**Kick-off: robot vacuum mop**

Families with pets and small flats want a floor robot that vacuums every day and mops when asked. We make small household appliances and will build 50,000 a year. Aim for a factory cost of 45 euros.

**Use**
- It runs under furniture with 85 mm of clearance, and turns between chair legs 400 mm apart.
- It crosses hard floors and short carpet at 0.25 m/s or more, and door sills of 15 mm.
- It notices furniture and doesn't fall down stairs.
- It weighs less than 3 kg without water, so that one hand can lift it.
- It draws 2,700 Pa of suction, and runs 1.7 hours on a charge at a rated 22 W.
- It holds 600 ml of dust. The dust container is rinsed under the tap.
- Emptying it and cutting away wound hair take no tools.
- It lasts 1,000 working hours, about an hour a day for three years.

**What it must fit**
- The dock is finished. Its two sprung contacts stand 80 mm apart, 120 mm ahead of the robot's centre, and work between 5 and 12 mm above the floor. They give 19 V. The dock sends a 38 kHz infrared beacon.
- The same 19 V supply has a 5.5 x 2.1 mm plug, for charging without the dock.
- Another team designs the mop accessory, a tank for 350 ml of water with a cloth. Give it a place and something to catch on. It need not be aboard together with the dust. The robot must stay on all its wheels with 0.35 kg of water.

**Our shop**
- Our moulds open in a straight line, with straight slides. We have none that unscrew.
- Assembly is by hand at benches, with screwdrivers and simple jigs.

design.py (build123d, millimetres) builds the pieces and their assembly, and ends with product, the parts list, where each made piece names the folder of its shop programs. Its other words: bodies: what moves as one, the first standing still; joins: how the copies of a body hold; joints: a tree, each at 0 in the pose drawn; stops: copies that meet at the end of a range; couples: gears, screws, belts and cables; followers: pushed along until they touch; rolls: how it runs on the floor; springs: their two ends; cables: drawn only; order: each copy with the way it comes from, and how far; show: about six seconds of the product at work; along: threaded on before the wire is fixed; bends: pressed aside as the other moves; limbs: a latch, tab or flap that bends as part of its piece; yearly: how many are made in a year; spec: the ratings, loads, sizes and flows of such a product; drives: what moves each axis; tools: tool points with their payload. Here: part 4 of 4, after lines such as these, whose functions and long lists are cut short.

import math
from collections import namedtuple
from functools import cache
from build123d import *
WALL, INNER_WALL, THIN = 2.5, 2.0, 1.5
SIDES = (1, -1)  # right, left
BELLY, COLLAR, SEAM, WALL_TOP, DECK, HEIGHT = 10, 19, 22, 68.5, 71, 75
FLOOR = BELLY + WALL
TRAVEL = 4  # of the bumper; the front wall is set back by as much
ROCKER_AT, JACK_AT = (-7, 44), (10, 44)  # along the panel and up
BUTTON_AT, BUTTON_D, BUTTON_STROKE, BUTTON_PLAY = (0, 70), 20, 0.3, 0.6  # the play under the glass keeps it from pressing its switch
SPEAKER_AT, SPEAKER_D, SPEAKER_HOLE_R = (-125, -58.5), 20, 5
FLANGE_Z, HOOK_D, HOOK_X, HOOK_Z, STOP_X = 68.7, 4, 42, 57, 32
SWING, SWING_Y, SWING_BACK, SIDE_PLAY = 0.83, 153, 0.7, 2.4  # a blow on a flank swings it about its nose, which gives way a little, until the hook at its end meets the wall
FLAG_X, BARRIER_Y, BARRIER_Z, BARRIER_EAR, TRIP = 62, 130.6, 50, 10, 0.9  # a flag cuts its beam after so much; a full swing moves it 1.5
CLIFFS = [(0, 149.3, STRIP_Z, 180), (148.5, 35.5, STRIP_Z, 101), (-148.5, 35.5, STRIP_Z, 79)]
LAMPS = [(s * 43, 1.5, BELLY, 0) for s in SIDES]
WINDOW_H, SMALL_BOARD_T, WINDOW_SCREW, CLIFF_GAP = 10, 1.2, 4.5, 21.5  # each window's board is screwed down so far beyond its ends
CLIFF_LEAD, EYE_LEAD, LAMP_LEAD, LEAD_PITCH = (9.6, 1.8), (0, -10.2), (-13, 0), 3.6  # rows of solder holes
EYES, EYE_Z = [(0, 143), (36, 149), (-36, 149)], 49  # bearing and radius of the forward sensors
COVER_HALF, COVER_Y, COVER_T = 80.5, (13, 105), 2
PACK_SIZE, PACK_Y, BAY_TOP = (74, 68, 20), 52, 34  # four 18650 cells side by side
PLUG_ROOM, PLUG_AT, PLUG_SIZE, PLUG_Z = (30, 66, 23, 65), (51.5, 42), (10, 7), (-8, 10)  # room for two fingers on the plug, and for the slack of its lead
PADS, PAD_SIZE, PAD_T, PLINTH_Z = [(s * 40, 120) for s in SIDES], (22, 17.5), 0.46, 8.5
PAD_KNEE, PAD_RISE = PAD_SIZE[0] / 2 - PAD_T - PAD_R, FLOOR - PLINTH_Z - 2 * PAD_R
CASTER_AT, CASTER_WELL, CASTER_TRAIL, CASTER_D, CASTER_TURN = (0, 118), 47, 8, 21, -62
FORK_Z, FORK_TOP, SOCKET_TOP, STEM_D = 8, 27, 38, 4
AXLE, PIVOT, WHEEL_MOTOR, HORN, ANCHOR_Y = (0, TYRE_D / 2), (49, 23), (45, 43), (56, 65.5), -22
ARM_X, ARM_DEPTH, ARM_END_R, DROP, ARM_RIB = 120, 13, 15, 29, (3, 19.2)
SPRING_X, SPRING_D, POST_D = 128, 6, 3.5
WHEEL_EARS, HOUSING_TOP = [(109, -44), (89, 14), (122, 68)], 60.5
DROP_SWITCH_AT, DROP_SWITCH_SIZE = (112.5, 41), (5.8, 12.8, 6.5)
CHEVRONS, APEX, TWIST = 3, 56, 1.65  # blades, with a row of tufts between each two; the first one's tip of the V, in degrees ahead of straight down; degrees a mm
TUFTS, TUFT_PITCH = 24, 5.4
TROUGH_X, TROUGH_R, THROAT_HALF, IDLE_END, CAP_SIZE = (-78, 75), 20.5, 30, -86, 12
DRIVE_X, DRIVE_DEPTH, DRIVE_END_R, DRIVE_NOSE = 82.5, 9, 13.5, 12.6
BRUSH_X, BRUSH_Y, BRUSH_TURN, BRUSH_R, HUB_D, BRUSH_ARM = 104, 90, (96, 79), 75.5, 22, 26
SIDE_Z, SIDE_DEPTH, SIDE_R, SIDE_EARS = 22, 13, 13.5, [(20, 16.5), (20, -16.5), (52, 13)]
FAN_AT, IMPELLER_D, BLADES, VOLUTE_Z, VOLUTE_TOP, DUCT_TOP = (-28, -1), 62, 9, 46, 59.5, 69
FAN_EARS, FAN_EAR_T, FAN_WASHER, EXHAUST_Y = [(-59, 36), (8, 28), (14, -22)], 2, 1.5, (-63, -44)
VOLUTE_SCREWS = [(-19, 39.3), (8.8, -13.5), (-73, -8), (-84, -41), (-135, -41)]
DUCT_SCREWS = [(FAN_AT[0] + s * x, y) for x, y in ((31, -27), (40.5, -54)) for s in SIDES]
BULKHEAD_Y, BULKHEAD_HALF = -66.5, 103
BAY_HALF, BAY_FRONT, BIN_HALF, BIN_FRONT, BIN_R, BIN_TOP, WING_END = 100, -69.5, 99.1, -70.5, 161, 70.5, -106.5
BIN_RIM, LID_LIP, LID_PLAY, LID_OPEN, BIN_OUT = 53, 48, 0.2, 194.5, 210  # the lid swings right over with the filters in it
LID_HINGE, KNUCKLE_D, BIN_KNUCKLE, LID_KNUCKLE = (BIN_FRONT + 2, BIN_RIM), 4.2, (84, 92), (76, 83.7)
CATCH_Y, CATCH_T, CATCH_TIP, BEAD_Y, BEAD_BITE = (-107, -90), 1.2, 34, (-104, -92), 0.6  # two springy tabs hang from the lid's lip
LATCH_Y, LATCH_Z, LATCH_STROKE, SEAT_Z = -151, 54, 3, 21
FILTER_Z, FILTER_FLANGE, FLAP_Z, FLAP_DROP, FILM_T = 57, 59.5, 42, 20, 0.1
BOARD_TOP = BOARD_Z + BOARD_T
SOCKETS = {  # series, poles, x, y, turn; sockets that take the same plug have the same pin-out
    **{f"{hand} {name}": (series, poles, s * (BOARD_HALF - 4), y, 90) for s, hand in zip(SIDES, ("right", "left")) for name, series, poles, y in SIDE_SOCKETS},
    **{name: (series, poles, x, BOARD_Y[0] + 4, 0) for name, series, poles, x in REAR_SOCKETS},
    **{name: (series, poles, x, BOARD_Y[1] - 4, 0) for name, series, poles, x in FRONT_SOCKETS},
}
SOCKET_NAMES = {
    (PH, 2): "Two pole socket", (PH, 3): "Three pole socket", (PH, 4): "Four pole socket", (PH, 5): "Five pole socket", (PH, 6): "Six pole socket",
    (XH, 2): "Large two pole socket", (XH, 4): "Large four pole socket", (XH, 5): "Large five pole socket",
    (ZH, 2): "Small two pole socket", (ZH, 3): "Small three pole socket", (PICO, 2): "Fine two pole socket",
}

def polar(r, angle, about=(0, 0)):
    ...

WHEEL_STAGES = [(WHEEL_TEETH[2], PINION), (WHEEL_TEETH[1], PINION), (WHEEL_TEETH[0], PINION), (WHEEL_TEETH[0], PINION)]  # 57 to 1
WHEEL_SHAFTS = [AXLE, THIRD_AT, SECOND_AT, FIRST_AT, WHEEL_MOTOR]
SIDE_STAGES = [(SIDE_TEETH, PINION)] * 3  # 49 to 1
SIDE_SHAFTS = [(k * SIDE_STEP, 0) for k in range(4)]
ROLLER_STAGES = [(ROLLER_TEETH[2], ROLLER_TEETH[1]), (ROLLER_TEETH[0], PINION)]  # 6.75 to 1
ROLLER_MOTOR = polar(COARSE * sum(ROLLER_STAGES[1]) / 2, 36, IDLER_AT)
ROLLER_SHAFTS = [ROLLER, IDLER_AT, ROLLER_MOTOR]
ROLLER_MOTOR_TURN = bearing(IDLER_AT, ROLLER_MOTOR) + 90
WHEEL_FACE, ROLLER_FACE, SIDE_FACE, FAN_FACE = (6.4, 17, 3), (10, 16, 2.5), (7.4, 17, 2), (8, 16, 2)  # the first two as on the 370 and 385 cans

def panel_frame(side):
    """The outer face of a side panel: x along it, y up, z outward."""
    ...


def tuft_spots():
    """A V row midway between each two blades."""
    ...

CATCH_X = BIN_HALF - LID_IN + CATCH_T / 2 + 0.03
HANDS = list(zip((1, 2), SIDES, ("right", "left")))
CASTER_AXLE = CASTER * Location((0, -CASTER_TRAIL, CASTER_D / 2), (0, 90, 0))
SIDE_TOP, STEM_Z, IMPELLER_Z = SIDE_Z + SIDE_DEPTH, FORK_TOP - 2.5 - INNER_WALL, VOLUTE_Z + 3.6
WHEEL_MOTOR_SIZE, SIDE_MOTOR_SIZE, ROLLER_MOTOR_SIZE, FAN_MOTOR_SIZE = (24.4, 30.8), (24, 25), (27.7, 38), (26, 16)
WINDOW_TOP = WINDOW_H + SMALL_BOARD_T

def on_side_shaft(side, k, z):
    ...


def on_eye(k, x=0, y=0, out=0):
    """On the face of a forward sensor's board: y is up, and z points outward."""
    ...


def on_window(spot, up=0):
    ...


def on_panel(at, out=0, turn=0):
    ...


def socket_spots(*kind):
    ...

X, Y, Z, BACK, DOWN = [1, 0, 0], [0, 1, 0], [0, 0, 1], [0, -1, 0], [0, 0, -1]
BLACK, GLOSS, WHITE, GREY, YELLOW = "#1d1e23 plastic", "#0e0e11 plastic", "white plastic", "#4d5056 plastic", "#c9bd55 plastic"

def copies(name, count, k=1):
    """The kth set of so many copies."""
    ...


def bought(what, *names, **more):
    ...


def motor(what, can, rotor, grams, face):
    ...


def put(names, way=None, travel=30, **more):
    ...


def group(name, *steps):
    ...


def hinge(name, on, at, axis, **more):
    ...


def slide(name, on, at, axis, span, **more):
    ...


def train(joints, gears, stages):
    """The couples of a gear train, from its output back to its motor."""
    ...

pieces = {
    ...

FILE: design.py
    **motor("brushless motor with driver, ball bearings and knurled shaft, 14.4 V 15 W, 20000 rpm", "Fan motor", "Fan rotor", 48, FAN_FACE),
    **bought("lithium-ion pack 4S 18650, 14.4 V 2600 mAh, with protection and thermistor", "Battery", finish="blue plastic", grams=200),
    **bought("panel connector and plug, 2 x 3 poles at 3 mm, 5 A", "Battery connector", finish=BLACK, material="PA6"),
    **bought("toughened glass disc 303 x 2, ground edge", "Top plate", finish="#0e0e11 paint", material="glass"),
    **bought("SWITCH rocker", "Power switch"),
    **bought("JACK 5.5x2.1", "Charging jack"),
    **bought("panel nut M8 x 1", "Jack nut", finish="nickel", material="brass", threads=[{"male": False, "d": 8, "pitch": 1, "from": [0, 0, 0], "to": [0, 0, 2]}]),
    **bought("detector switch 12.8 x 5.8, stroke 1.5, 30 V 0.1 A", "Drop switch", "Drop plunger", finish=BLACK, material="PA6"),
    **bought("tact switch 6 x 6 x 5, 12 V 50 mA", "Start switch", "Start plunger", finish=BLACK, material="PA6"),
    **bought("slotted photo-interrupter with screw ear and three-core lead, 3.3 V 10 mA", "Light barrier", finish=BLACK, material="PC"),
    **bought("speaker 20 mm, 32 ohm 0.25 W", "Speaker", finish="zinc steel", grams=3),
    **bought("UV LED 3535, 400 nm, 3.4 V 20 mA", "UV lamp", finish=WHITE),
    **{name: {"bought": f"{series.name} header and plug, {poles} poles, {series.amps} A", "finish": WHITE, "material": "PA6"} for (series, poles), name in SOCKET_NAMES.items()},
    # Bristles are drawn as far as the floor lets them reach; free, they stand 1 to 2 mm further
    **bought("nylon tuft with wire staple, 14 long", "Tuft", finish="#121212 plastic", material="PA6"),
    **bought("nylon bristle bundle, 61 long", "Side tuft", finish="#6c6e6c plastic", material="PA6", flexible=True),
    **bought("self-adhesive foam tape 3 x 2", "Filter seal", finish="black foam", material="foam"),
    **bought("pleated HEPA filter element 185 x 45 x 5", "HEPA filter", finish="white paper", material="paper", grams=9),
}
SOCKET_COPIES = [copy for kind, name in SOCKET_NAMES.items() for copy in copies(name, len(socket_spots(*kind)))]
TUFT_COPIES = copies("Tuft", TUFTS * CHEVRONS)
ROLLER_GEARS = ["Roller output gear-1", "Roller gear-1", "Roller pinion-1"]
caster_axle = Plane(CASTER_AXLE)

bodies = {
    "chassis": ["Chassis-1"],
    "bumper": ["Bumper-1", "Visor-1", "Bumper strip-1", *copies("Strip screw", 6)],
    "button": ["Button-1", "Start plunger-1"],  # the button only lies on the plunger, whose spring returns it
    "caster": ["Caster fork-1", "Caster axle-1", "Caster stem-1", "Caster ring-1"],
    "caster roller": ["Caster roller-1"],
    "roller": ["Roller output gear-1", "Roller core-1", "Drive plug-1", "Idle plug-1", "Flap-1", *TUFT_COPIES, *copies("Felt washer", 2)],  # the roller slips out of the gear's square socket
    "roller gear": ["Roller gear-1"],
    "roller rotor": ["Roller rotor-1", "Roller pinion-1"],
    "fan": ["Impeller-1", "Fan rotor-1"],
    "bin": ["Bin-1", "Inlet flap-1", *copies("Lid pin", 2), "Band-1", *copies("Band screw", 2), "Latch spring-1"],
    "lid": ["Bin lid-1", "Filter frame-1", "Filter seal-1", "Mesh-1", "HEPA filter-1"],
    "latch": ["Latch-1", "Latch washer-1", "Latch screw-1"],
}
joints = [
    {**slide("bumper", "chassis", (0, SWING_Y, FLANGE_Z), Y, {"slide": [-TRAVEL, 0], "turn": [-SWING, SWING]}), "type": "turn-slide", "about": Z, "after": {"bumper.slide": -SWING_BACK}},
    slide("button", "chassis", (*BUTTON_AT, DECK), Z, [-BUTTON_STROKE, 0]),
    hinge("caster", "chassis", (*CASTER_AT, FORK_TOP), Z),
    hinge("caster roller", "caster", caster_axle.origin, caster_axle.z_dir),
    *[hinge(name, "chassis", (DRIVE_X, *at), X) for name, at in zip(("roller", "roller gear", "roller rotor"), ROLLER_SHAFTS)],
    hinge("fan", "chassis", (*FAN_AT, VOLUTE_Z), Z),
    slide("bin", "chassis", (0, BIN_FRONT, FLOOR), BACK, [0, BIN_OUT], comes_out=True, after={"latch": -LATCH_STROKE}, holds_by=["Latch-1", "Top shell-1"]),
    slide("latch", "bin", (0, LATCH_Y, SEAT_Z), Z, [-LATCH_STROKE, 0]),
    hinge("lid", "bin", (0, *LID_HINGE), [-1, 0, 0], range=[0, LID_OPEN], after={"latch": -LATCH_STROKE, "bin": BIN_OUT}, holds_by=["Bin lid-1", "Bin-1"]),
]
couples = train(["roller", "roller gear", "roller rotor"], ROLLER_GEARS, ROLLER_STAGES)
drives = [
    {"joint": "roller", "by": ["Roller motor-1", "Roller rotor-1"], "rated": 0.04, "peak": 0.12, "speed": 7200},
    {"joint": "fan", "by": ["Fan motor-1", "Fan rotor-1"], "rated": 0.006, "peak": 0.01, "speed": 120000},
]
stops = [
    {"joint": "bumper.slide", "at": 0, "between": ["Bumper-1", "Chassis-1"]},
    {"joint": "bumper.slide", "at": -TRAVEL, "between": ["Bumper-1", "Chassis-1"]},
    {"joint": "latch", "at": 0, "between": ["Latch washer-1", "Bin-1"]},
    {"joint": "latch", "at": -LATCH_STROKE, "between": ["Latch-1", "Band-1"]},
    *[{"joint": "lid", "at": angle, "between": ["Bin lid-1", "Bin-1"]} for angle in (0, LID_OPEN)],
]
springs = [{"copy": "Latch spring-1", "from": ["bin", [0, LATCH_Y, SEAT_Z + INNER_WALL]], "to": ["latch", [0, LATCH_Y, LATCH_Z]]}]
joins = [
    *[[a, b, "glue"] for a, b in (("Top plate-1", "Top shell-1"), ("Visor-1", "Bumper-1"), ("Label-1", "Battery cover-1"), ("Battery pad-1", "Battery-1"), ("Inlet gasket-1", "Bulkhead-1"), ("Outlet gasket-1", "Bulkhead-1"), ("Outlet gasket-2", "Bulkhead-1"), ("Speaker-1", "Chassis-1"), ("Inlet flap-1", "Bin-1"))],
    *[[copy, "Filter frame-1", "glue"] for copy in ("Mesh-1", "Filter seal-1")],
    *[[lamp, board, "solder"] for lamp, board in zip(copies("UV lamp", 2), copies("Lamp board", 2))],
    *[[copy, "Main board-1", "solder"] for copy in (*SOCKET_COPIES, "Start switch-1")],
    *[[copy, "Chassis-1", "stake"] for copy in copies("Charging pad", 2)],  # the tabs are folded over, not upset
    ["Guard-1", "Chassis-1", "snap"],
    ["Power switch-1", "Switch panel-1", "snap"],
    ["Battery connector-1", "Chassis-1", "snap"],
    *[[a, b, "press"] for a, b in (("Caster stem-1", "Caster fork-1"), ("Caster axle-1", "Caster fork-1"), ("Impeller-1", "Fan rotor-1"), ("Roller pinion-1", "Roller rotor-1"))],
    *[[copy, "Bin-1", "press"] for copy in copies("Lid pin", 2)],
    ["Filter seal-1", "Bin lid-1", "press"],  # foam, squeezed by 30%
    ["Roller gear pin-1", "Roller gear case-1", "press"],
    *[[copy, "Roller core-1", "press"] for copy in ("Drive plug-1", "Idle plug-1", *TUFT_COPIES)],
    ["Flap-1", "Roller core-1", "overmould"],
]
limbs = [{"name": "inlet flap", "of": "Inlet flap-1", "box": [[-THROAT_HALF - 3, -FLAP_DROP - 1, -1], [THROAT_HALF + 3, 0, 1]], "at": [0, BIN_FRONT - INNER_WALL, FLAP_Z], "axis": [-1, 0, 0], "range": [0, 45]}]
followers, modules, brushes, eyes = [], [], [], []
for k, s, hand in HANDS:
    arm, cover, housing = (f"{hand.title()} {name}-1" for name in ("arm", "arm cover", "wheel housing"))
    out, inward, first_gear, second_gear = [s, 0, 0], [-s, 0, 0], *copies("Wheel gear", 2, k)
    gear_pins = [f"Third gear pin-{k}", *copies("Wheel gear pin", 2, k)]
    wheel_joints = [f"{hand} {name}" for name in ("wheel", "third gear", "second gear", "first gear", "wheel rotor")]
    wheel_gears = [f"Wheel output gear-{k}", f"Wheel third gear-{k}", second_gear, first_gear, f"Pinion-{k}"]
    brush_joints = [f"{hand} {name}" for name in ("brush", "second brush gear", "first brush gear", "brush rotor")]
    brush_gears = [f"Side output gear-{k}", *copies("Side gear", 2, k)[::-1], f"Pinion-{k + 2}"]
    bodies |= {name: [gear] for name, gear in zip(wheel_joints + brush_joints, wheel_gears + brush_gears)}
    bodies[f"{hand} arm"] = [arm, cover, f"Wheel motor-{k}", f"Axle bush-{k}", *copies("Arm screw", 3, k), *copies("Wheel motor screw", 2, k), *gear_pins]
    bodies[f"{hand} drop switch"] = [f"Drop plunger-{k}"]
    bodies[f"{hand} wheel"] += [f"Wheel hub-{k}", f"Tyre-{k}", f"Hub screw-{k}"]
    bodies[f"{hand} wheel rotor"] += [f"Wheel rotor-{k}"]
    bodies[f"{hand} brush"] += [f"Brush hub-{k}", *copies("Side tuft", 3, k)]
    bodies[f"{hand} brush rotor"] += [f"Side rotor-{k}"]
    joints += [
        hinge(f"{hand} arm", "chassis", (s * ARM_X, *PIVOT), X, range=[0, DROP], lifted=True),  # on the floor 10 N of the robot's weight holds it on its upper stop
        slide(f"{hand} drop switch", "chassis", (s * DROP_SWITCH_AT[0], DROP_SWITCH_AT[1], HOUSING_TOP), Z, [-1.5, 0]),
        *[hinge(name, f"{hand} arm", (s * (ARM_X + 2), *at), X) for name, at in zip(wheel_joints, WHEEL_SHAFTS)],
        *[hinge(name, "chassis", on_side_shaft(s, n, SIDE_Z).position, Z) for n, name in enumerate(brush_joints)],
    ]
    couples += train(wheel_joints, wheel_gears, WHEEL_STAGES) + train(brush_joints, brush_gears, SIDE_STAGES)
    drives += [
        {"joint": f"{hand} wheel", "by": [f"Wheel motor-{k}", f"Wheel rotor-{k}"], "rated": 0.15, "peak": 0.6, "speed": 510},
        {"joint": f"{hand} brush", "by": [f"Side motor-{k}", f"Side rotor-{k}"], "rated": 0.03, "peak": 0.2, "speed": 900},
    ]
    stops += [{"joint": f"{hand} arm", "at": 0, "between": [cover, housing]}, {"joint": f"{hand} arm", "at": DROP, "between": [cover, housing]}]
    followers += [{"joint": f"{hand} drop switch", "between": [f"Drop plunger-{k}", arm], "toward": -1}]
    limbs += [{"name": f"{hand} catch", "of": "Bin lid-1", "box": [[s * CATCH_X - 2, CATCH_Y[0] - 1, CATCH_TIP - 1], [s * CATCH_X + 2, CATCH_Y[1] + 1, LID_LIP - 0.1]], "at": [s * CATCH_X, sum(CATCH_Y) / 2, LID_LIP], "axis": [0, s, 0], "range": [0, 4.5]}]
    followers += [{"joint": f"{hand} catch", "between": ["Bin lid-1", "Bin-1"], "toward": -1}]
    springs += [{"copy": f"Suspension spring-{k}", "from": ["chassis", [s * SPRING_X, ANCHOR_Y + POST_D / 2, HORN[1]]], "to": [f"{hand} arm", [s * SPRING_X, HORN[0] - POST_D / 2, HORN[1]]]}]
    joins += [
        *[[copy, arm, "press"] for copy in (f"Axle bush-{k}", *gear_pins)],
        *[[copy, f"Side gear case-{k}", "press"] for copy in copies("Side gear pin", 2, k)],
        *[[copy, f"Brush hub-{k}", "glue"] for copy in copies("Side tuft", 3, k)],
        *[[a, b, "press"] for a, b in ((f"Pinion-{k}", f"Wheel rotor-{k}"), (f"Pinion-{k + 2}", f"Side rotor-{k}"), (f"Pivot pin-{k}", housing))],
        [f"Tyre-{k}", f"Wheel hub-{k}", "overmould"],
        [f"Drop switch-{k}", housing, "snap"],
        [f"Brush hub-{k}", f"Side output gear-{k}", "snap"],  # over the beads of the shaft's prongs
    ]
    modules += [
        group(f"{hand} wheel", put(f"Wheel hub-{k}"), put(f"Tyre-{k}", inward)),
        group(
            f"{hand} arm", put(arm), put([f"Axle bush-{k}", *gear_pins], out), put([f"Wheel motor-{k}", f"Wheel rotor-{k}"], inward),
            put([*copies("Wheel motor screw", 2, k), f"Pinion-{k}"], out), *[put(gear, out, 40) for gear in (wheel_gears[0], first_gear, second_gear, wheel_gears[1])],
            put(cover, out), put(copies("Arm screw", 3, k), out), put(f"@{hand} wheel", inward, 50), put(f"Hub screw-{k}", inward),
        ),
        group(
            f"{hand} module", put(housing), put(f"@{hand} arm", DOWN, 70), put(f"Pivot pin-{k}", inward, 70),
            put(f"Suspension spring-{k}", Z), put([f"Drop switch-{k}", f"Drop plunger-{k}"], Z),
        ),
        put(f"@{hand} module", Z, 80), put(copies("Module screw", 3, k), Z, 60),
        group(
            f"{hand} side motor", put(f"Side gear lid-{k}"), put([f"Side motor-{k}", f"Side rotor-{k}"], Z), put([*copies("Side motor screw", 2, k), f"Pinion-{k + 2}"], DOWN),
        ),
        group(
            f"{hand} side drive", put(f"Side gear case-{k}"), put(copies("Side gear pin", 2, k), Z), *[put(gear, Z, 40) for gear in brush_gears[:3]], put(f"@{hand} side motor", Z),
        ),
        put(f"@{hand} side drive", Z, 70), put(copies("Side drive screw", 3, k), Z, 60),
    ]
    brushes += [
        group(f"{hand} brush", put(f"Brush hub-{k}"), put(copies("Side tuft", 3, k), Z)),
        put(f"@{hand} brush", DOWN),
    ]
for k in range(1, len(EYES) + 1):
    rear = -Plane(on_eye(k - 1)).z_dir
    eyes += [group(f"eye {k}", put(f"Eye hood-{k}"), put(f"Eye board-{k}", rear), put(f"Eye screw-{k}", rear)), put(f"@eye {k}", Z, 40), put(copies("Hood screw", 2, k), Z)]
panel_out = list(panel_frame(1).z_dir)
order = [
    put("Chassis-1"),
    put([*copies("Charging pad", 2), "Battery connector-1"], DOWN, 40),
    put([*copies("Cliff window", 3), *copies("Lamp window", 2), "Speaker-1"], Z, 70),
    *[step for k in (1, 2) for step in (group(f"lamp {k}", put(f"Lamp board-{k}"), put(f"UV lamp-{k}", DOWN)), put(f"@lamp {k}", Z, 70))],
    put(copies("Cliff tunnels", 3), Z, 70), put([*copies("Infrared board", 3), *copies("Light barrier", 2)], Z, 70),
    put([*copies("Cliff screw", 6), *copies("Lamp screw", 4), *copies("Barrier screw", 2)], Z, 70),
    *[put(copies(name, 2), Z, 60) for name in ("Weight", "Weight washer", "Weight screw")],
    group("caster", put("Caster fork-1"), put("Caster stem-1", DOWN), put("Caster ring-1", Z), put("Caster roller-1", DOWN), put("Caster axle-1", caster_axle.z_dir, 40)),
    put("@caster", DOWN, 45),
    group(
        "roller drive", put("Roller gear case-1"), put(["Roller motor-1", "Roller rotor-1"], [-1, 0, 0]), put([*copies("Roller motor screw", 2), "Roller pinion-1", "Roller gear pin-1"], X),
        put("Roller output gear-1", X), put("Roller gear-1", X), put("Roller gear lid-1", X), put(copies("Drive lid screw", 2), X),
    ),
    group("roller unit", put("Roller housing-1"), put("@roller drive", X, 50), put(copies("Drive screw", 2), Z)),
    put("@roller unit", Z, 70), put(copies("Housing screw", 4), Z, 60),
    *modules,
    *eyes,
    group("bulkhead", put("Bulkhead-1"), put(["Inlet gasket-1", "Outlet gasket-1"], BACK), put("Outlet gasket-2", Y)),
    put("@bulkhead", Z, 60),
    group("switch panel", put("Switch panel-1"), put(["Power switch-1", "Charging jack-1"], panel_out), put("Jack nut-1", [-v for v in panel_out])),
    put("@switch panel", Z, 60), put("Grille-1", Z, 60),
    group("duct", put("Duct-1"), put("Volute lid-1", DOWN), put(copies("Duct screw", len(DUCT_SCREWS)), DOWN)),
    group(
        "blower", put("Volute-1"), put(["Fan motor-1", "Fan rotor-1"], DOWN), put(copies("Fan motor screw", 2), Z), put("Impeller-1", Z),
        put("@duct", Z), put(copies("Volute screw", len(VOLUTE_SCREWS)), Z),
    ),
    put(copies("Fan mount", 3), Z), put("@blower", Z, 50), put(copies("Fan mount", 3, 2), Z), put(copies("Fan washer", 3), Z), put(copies("Fan screw", 3), Z),
    group("main board", put("Main board-1"), put(SOCKET_COPIES, Z), put(["Start switch-1", "Start plunger-1"], Z)),
    put("@main board", Z, 40), put(copies("Board screw", 4), Z),
    put("Bumper spring-1", Z), put("Spring screw-1", Z),
    group("bumper", put("Bumper-1"), put("Visor-1", Y, 50)),
    put("@bumper", Z, 70),
    group("filter", put("Filter frame-1"), put("Mesh-1", Z), put("HEPA filter-1", Z), put("Filter seal-1", in_place="wound")),
    group("lid", put("Bin lid-1"), put("@filter", DOWN)),
    group(
        "bin", put("Bin-1"), put("Band-1", Z, 60), put(copies("Band screw", 2), DOWN), put("Latch spring-1", Z, 60), put("Latch-1", Z, 60),
        put("Latch washer-1", DOWN), put("Latch screw-1", DOWN), put("Inlet flap-1", path=[[0, -10, 0], [0, 0, 50]]),
        put("@lid", Z), put("Lid pin-1", X), put("Lid pin-2", [-1, 0, 0]),
    ),
    put("@bin", BACK, 110),
    group("top", put("Top shell-1"), put("Button-1", Z), put("Top plate-1", Z)),
    put("@top", Z, 60), put(copies("Shell screw", 6), DOWN, 60),
    put("Bumper strip-1", DOWN), put(copies("Strip screw", 6), DOWN),
    group(
        "roller", put("Roller core-1"), put("Flap-1", X, 150),
        *[put(copy, -Plane(at).z_dir, 15) for copy, at in zip(TUFT_COPIES, tuft_spots())],
        put("Drive plug-1", X), put("Felt washer-1", X), *[put(copy, [-1, 0, 0]) for copy in ("Idle plug-1", "Felt washer-2", "Roller cap-1")],
    ),
    put("@roller", path=[[-5.2, 0, 0], [0, 0, -45]]),
    group("guard", put("Guard-1"), put("Lip-1", DOWN), put("Lip clamp-1", DOWN), put(copies("Lip screw", 4), DOWN)),
    put("@guard", DOWN),
    *brushes,
    group("battery", put("Battery-1"), put("Battery pad-1", Z)),
    put("@battery", DOWN),
    group("battery cover", put("Battery cover-1"), put("Label-1", DOWN)),
    put("@battery cover", turn={"at": [0, COVER_Y[0], BELLY + COVER_T], "axis": X, "angle": -14}, path=[[0, 2.9, -0.7], [0, 0, -30]]),
    put(copies("Cover screw", 2), DOWN),
]


def lead(d, colour, *way, body="chassis"):
    """A cable from a terminal on that body, along straight runs whose corners are rounded to over three diameters."""
    way = [Vector(p) for p in way]
    runs = [(b - a).normalized() for a, b in zip(way, way[1:])]
    through = [(body, way[0], runs[0])]
    for corner, before, after in zip(way[1:], runs, runs[1:]):
        back = 3.2 * d * math.tan(math.radians(before.get_angle(after)) / 2)
        through += [("chassis", corner - before * back, before), ("chassis", corner + after * back, after)]
    through.append(("chassis", way[-1], runs[-1]))
    return {"d": d, "finish": f"{colour} plastic", "through": [[on, [round(v, 2) for v in at], [round(v, 3) for v in run]] for on, at, run in through]}


def plug(name, level, pin=0):
    """The last two points of a lead: over its plug, and in it, so many half pitches off its middle."""
    series, poles, x, y, turn = SOCKETS[name]
    at = polar(pin * series.pitch / 2, turn, (x, y))
    return (*at, level), (*at, BOARD_TOP + series.height)


def wires(name, level, starts, shared=(), apart=(0, 0, 0)):
    """Wires of 24 AWG, or 28 in the small plugs, that start on their own terminals and run side by side to one plug; red goes to its first pin."""
    series, poles = SOCKETS[name][:2]
    pins, spread = range(1 - len(starts), len(starts), 2), (poles - 1) / (len(starts) - 1)
    return [lead(series.wire, colour, *start, *[Vector(p) + Vector(apart) * pin for p in shared], *plug(name, level, pin * spread)) for colour, start, pin in zip(("red", "black", "blue", "yellow"), starts, pins)]


def rising(x, y, z, level):
    return (x, y, z), (x, y, level)


def cliff_lead(k, level):
    return rising(*(on_window(CLIFFS[k], WINDOW_TOP) * Pos(CLIFF_LEAD[0] + LEAD_PITCH / 2, CLIFF_LEAD[1])).position, level)


def eye_lead(k, hole, level):
    """From the back of the board, at the solder hole so many pitches off its middle."""
    start, corner = (on_eye(k, hole * LEAD_PITCH, EYE_LEAD[1], -SMALL_BOARD_T - back).position for back in (0, 8))
    return start, *rising(*corner, level)


def on_lamp(k, level):
    x, y, z, turn = LAMPS[k]
    return [rising(x + LAMP_LEAD[0] + s * LEAD_PITCH / 2, y, z + WINDOW_TOP, level) for s in (-1, 1)]


def on_panel_tag(at, up, depth, run):
    return [on_panel((at[0], at[1] + up), -d).position for d in (depth, depth + run)]


def pack_wire(colour, pole):
    """It lies in a loop beside the pack, so that the pack can be lifted out before it is unplugged."""
    x, z, rear, front = PLUG_AT[0] + 3 * pole, 19 + 2 * pole, PLUG_ROOM[2] + 4, PLUG_ROOM[3] - 3
    return lead(1.4, colour, (PACK_SIZE[0] / 2 - 0.3, front, z), (x + 9.2, front, z), (x + 9.2, rear, z), (x, rear, z), *rising(x, PLUG_AT[1], z, BAY_TOP + PLUG_Z[0]))


roller_tags = [[(x, *polar(s * (ROLLER_MOTOR_SIZE[0] / 2 - 3.5), ROLLER_MOTOR_TURN, ROLLER_MOTOR)) for x in (DRIVE_X - ROLLER_MOTOR_SIZE[1] - 3, 34)] for s in SIDES]
fan_tags = [[(FAN_AT[0] + x, FAN_AT[1] + math.sqrt((FAN_MOTOR_SIZE[0] / 2) ** 2 - x**2) + y, 39) for y in (0, 6)] for x in (-2.1, -0.7, 0.7, 2.1)]
speaker_tags = [rising(SPEAKER_AT[0], SPEAKER_AT[1] - s * 3, COLLAR + 5, 36 + s * 1.5) for s in SIDES]
pad_tag, pad_y, pad_top = PADS[0][0] + PAD_KNEE, PADS[0][1], FLOOR + PAD_T

# Rails
#   Pack      14.4 V from four cells; 1.5 A at work, 2.2 A at full suction, 4 A peak on two pins or more each way; 5 A fuse; thermistor to the controller (battery leads)
#   Motors    14.4 V behind the main MOSFET, which the rocker switch turns on: the rocker cuts all drives (switch lead)
#   Charge    19 V from the dock's contacts or the jack (pads and jack leads); a MAX1873 charges the pack by itself, at 1 A up to 16.8 V, even a flat one
#             whose protection has opened; the controller only stops it, when the pack is full, hot or cold
#   5 V       0.6 A from an AP63205, which the motor rail or the dock feeds, for lamps, speaker and the 3.3 V regulator
#   3.3 V     0.4 A from an AMS1117, for controller, gyro, magnetometer, radio, encoders and sensors
# Loads and inputs; each lead ends in a keyed plug, in the socket of its name: JST XH of 3 A a pin for pack, fan, pads and jack;
# JST PH of 2 A for the other motors and the sensors; JST ZH of 1 A for lamps and switches; Molex PicoBlade of 1 A for the speaker
#   Wheel motors, 0.3 A              a DRV8871 each, which holds it to 0.85 A; the encoders go to two timers (wheel leads, six cores)
#   Roller motor, 0.55 A             AO3400A and diode; the controller holds it to 2 A by its shunt (roller lead)
#   Side motors, 0.1 A               AO3400A and diode each; a shunt shows the controller a jam of 0.45 A, and a 0.2 A PTC fuse backs it up (brush leads)
#   Fan, 1 A                         its own driver, with PWM in and speed out (fan lead, four cores)
#   Cliff and forward sensors        emitters on one AO3400A, six analogue inputs (cliff leads of four cores, eye leads of five)
#   Dock beacon and remote           a 38 kHz receiver on each eye board, three digital inputs (eye leads)
#   Light barriers, drop switches    four digital inputs (bump and drop leads)
#   UV lamps, speaker                an AO3400A each on 5 V (lamp and speaker leads)
cables = [
    *[pack_wire(colour, pole) for pole, colour in enumerate(("red", "yellow", "black"), -1)],
    lead(3.2, "black", *rising(*PLUG_AT, BAY_TOP + PLUG_Z[1], 66.5), *plug("battery", 66.5)),
    lead(2.2, "grey", *cliff_lead(0, 34.5), *rising(-8.5, 131.5, 34.5, 61), *plug("nose cliff", 61)),
    lead(2.4, "grey", *eye_lead(0, -2, 63), *plug("nose eye", 63, 2)),
    *wires("fan", 60, fan_tags, [(-12, 38.5, 39), (-12, 38.5, 64)], (0.7, -0.25, 0)),
    *wires("roller", 62, roller_tags, [(19, -6, 63), (8, 18, 63), (-2, 34, 63.5)], (0.7, 0.2, 0)),
    *wires("right lamp", 58, on_lamp(0, 26), [(20, 9, 42), (18, 14, 58), (4, 40, 58)], (0.8, 0.2, 0)),
    *wires("left lamp", 58, on_lamp(1, 39), [(-45, 41, 39), (-45, 41, 63), (-24, 41, 63)], (0.7, -0.7, 0)),
    *wires("speaker", 58, speaker_tags, [(-90, -50, 36), (-86, -8, 36), (-70, 16, 36), (-68, 45, 36), (-64, 45, 58), (-46, 51, 58), (-32, 60, 58)], (0.7, 0.7, -0.6)),
    *wires("switch", 60, [on_panel_tag(ROCKER_AT, s * 3.5, 17, 6) for s in SIDES], [(102, -54, 62), (88, -36, 66), (66, -6, 63), (36, 38, 60)], (0.7, 0.3, -0.8)),
    *wires("jack", 62, [on_panel_tag(JACK_AT, s * 2, 13, 5) for s in SIDES], [(112, -46, 52), (100, -44, 68), (78, -31, 69), (58, -6, 66), (32, 32, 63)], (0.5, 0.5, -0.5)),
    lead(1.2, "red", *rising(pad_tag, pad_y, pad_top, 62), *plug("pads", 62, -1)),
    lead(1.2, "black", *rising(-pad_tag, pad_y, pad_top, 40.5), (-36, 105, 40.5), (36, 105, 40.5), (pad_tag - 0.5, pad_y + 4, 40.5), (pad_tag - 0.5, pad_y + 4, 60), *plug("pads", 60, 1)),
]
for k, s, hand in HANDS:
    side_tags = [[(s * (BRUSH_X - SIDE_SHAFTS[3][0] - x), BRUSH_Y - way * (SIDE_MOTOR_SIZE[0] / 2 - 3.5), SIDE_TOP + THIN + SIDE_MOTOR_SIZE[1] + 2) for x in (1.2, 6)] for way in SIDES]
    drop_tags = [[(s * (DROP_SWITCH_AT[0] - x), DROP_SWITCH_AT[1] + y, HOUSING_TOP + 7.6) for x in (0.45, 6)] for y in (0, 5)]
    encoder = (s * (ARM_X - WHEEL_MOTOR_SIZE[1] - 1.6), *polar(WHEEL_MOTOR_SIZE[0] / 2 - 0.5, 80, WHEEL_MOTOR))
    cables += [
        lead(2.8, "black", *rising(*encoder, 66), (s * 68, 38, 66), *plug(f"{hand} wheel", 64), body=f"{hand} arm"),
        lead(2.2, "grey", *cliff_lead(k, 63), (s * 139, 57, 63), (s * 129, 70, 63), (s * 100, 76, 63), (s * 62, 75, 63), *plug(f"{hand} cliff", 62)),
        lead(2.4, "grey", *eye_lead(k, -s, 64.5), *plug(f"{hand} eye", 62)),
        lead(2.2, "grey", *rising(s * (FLAG_X - 4.5), BARRIER_Y, BARRIER_Z + 10, 67.2), *plug(f"{hand} bump", 67.2)),
        *wires(f"{hand} brush", 61, side_tags),
        *wires(f"{hand} drop", 58, drop_tags, [(s * 92, 62, 65), (s * 74, 70, 62), (s * 54, 73, 58)], (0, 0.8, 0)),
    ]


def sweeping(seconds, roll, **moves):
    spun = {"right brush": 300, "left brush": -300, "roller": -720, "fan": 1440}
    return {**{joint: speed * seconds for joint, speed in spun.items()}, "roll": roll, **moves}


air = {"of": "air", "bar": 0.027, "in": [0, BULKHEAD_Y + 4, 31], "out": [-140, sum(EXHAUST_Y) / 2, 53], "open": {"inlet flap": 45}, "bore": 5}
product = {
    "name": "Robot vacuum and mop",
    "yearly": 50000,
    "pieces": pieces,
    "bodies": bodies,
    "joins": joins,
    "joints": joints,
    "stops": stops,
    "couples": couples,
    "followers": followers,
    "springs": springs,
    "limbs": limbs,
    "bends": [["Bumper spring-1", "Bumper-1"]],
    "drives": drives,
    "rolls": {"along": Y, "wheels": [["right wheel", "Tyre-1"], ["left wheel", "Tyre-2"]]},
    "tools": [{"on": "Bin-1", "at": [0, -105, 30], "payload_kg": 0.35}],
    "cables": cables,
    "order": order,
    "show": [
        {"move": {"button": -BUTTON_STROKE}, "seconds": 0.2},
        {"move": sweeping(0.5, 60, button=0, caster=-CASTER_TURN, **{"caster roller": -300}), "seconds": 0.5, "steady": True},
        {"move": sweeping(2.5, 400, **{"caster roller": -2150}), "seconds": 2, "steady": True},
        {"move": sweeping(2.8, 400 + TRAVEL, **{"bumper.slide": -TRAVEL}), "seconds": 0.3, "steady": True},
        {"move": sweeping(4, 220, caster=180 - CASTER_TURN, **{"bumper.slide": -SWING_BACK, "caster roller": -3100}), "seconds": 1.2, "steady": True},
        {"move": {"bumper.turn": SWING}, "seconds": 0.15},
        {"move": {"bumper.turn": 0, "bumper.slide": 0}, "seconds": 0.15},
        {"move": {"latch": -LATCH_STROKE}, "seconds": 0.3},
        {"move": {"bin": 130}, "seconds": 0.7},
        {"move": {"lid": 70}, "seconds": 0.5},
        {"move": {"lid": 0}, "seconds": 0.5},
        {"move": {"bin": 0}, "seconds": 0.7},
        {"move": {"latch": 0}, "seconds": 0.2},
    ],
    "spec": {"grams": 2500, "size": [None, None, HEIGHT], "volts": 14.4, "watts": 22, "run_hours": 1.7, "flows": [air]},
}
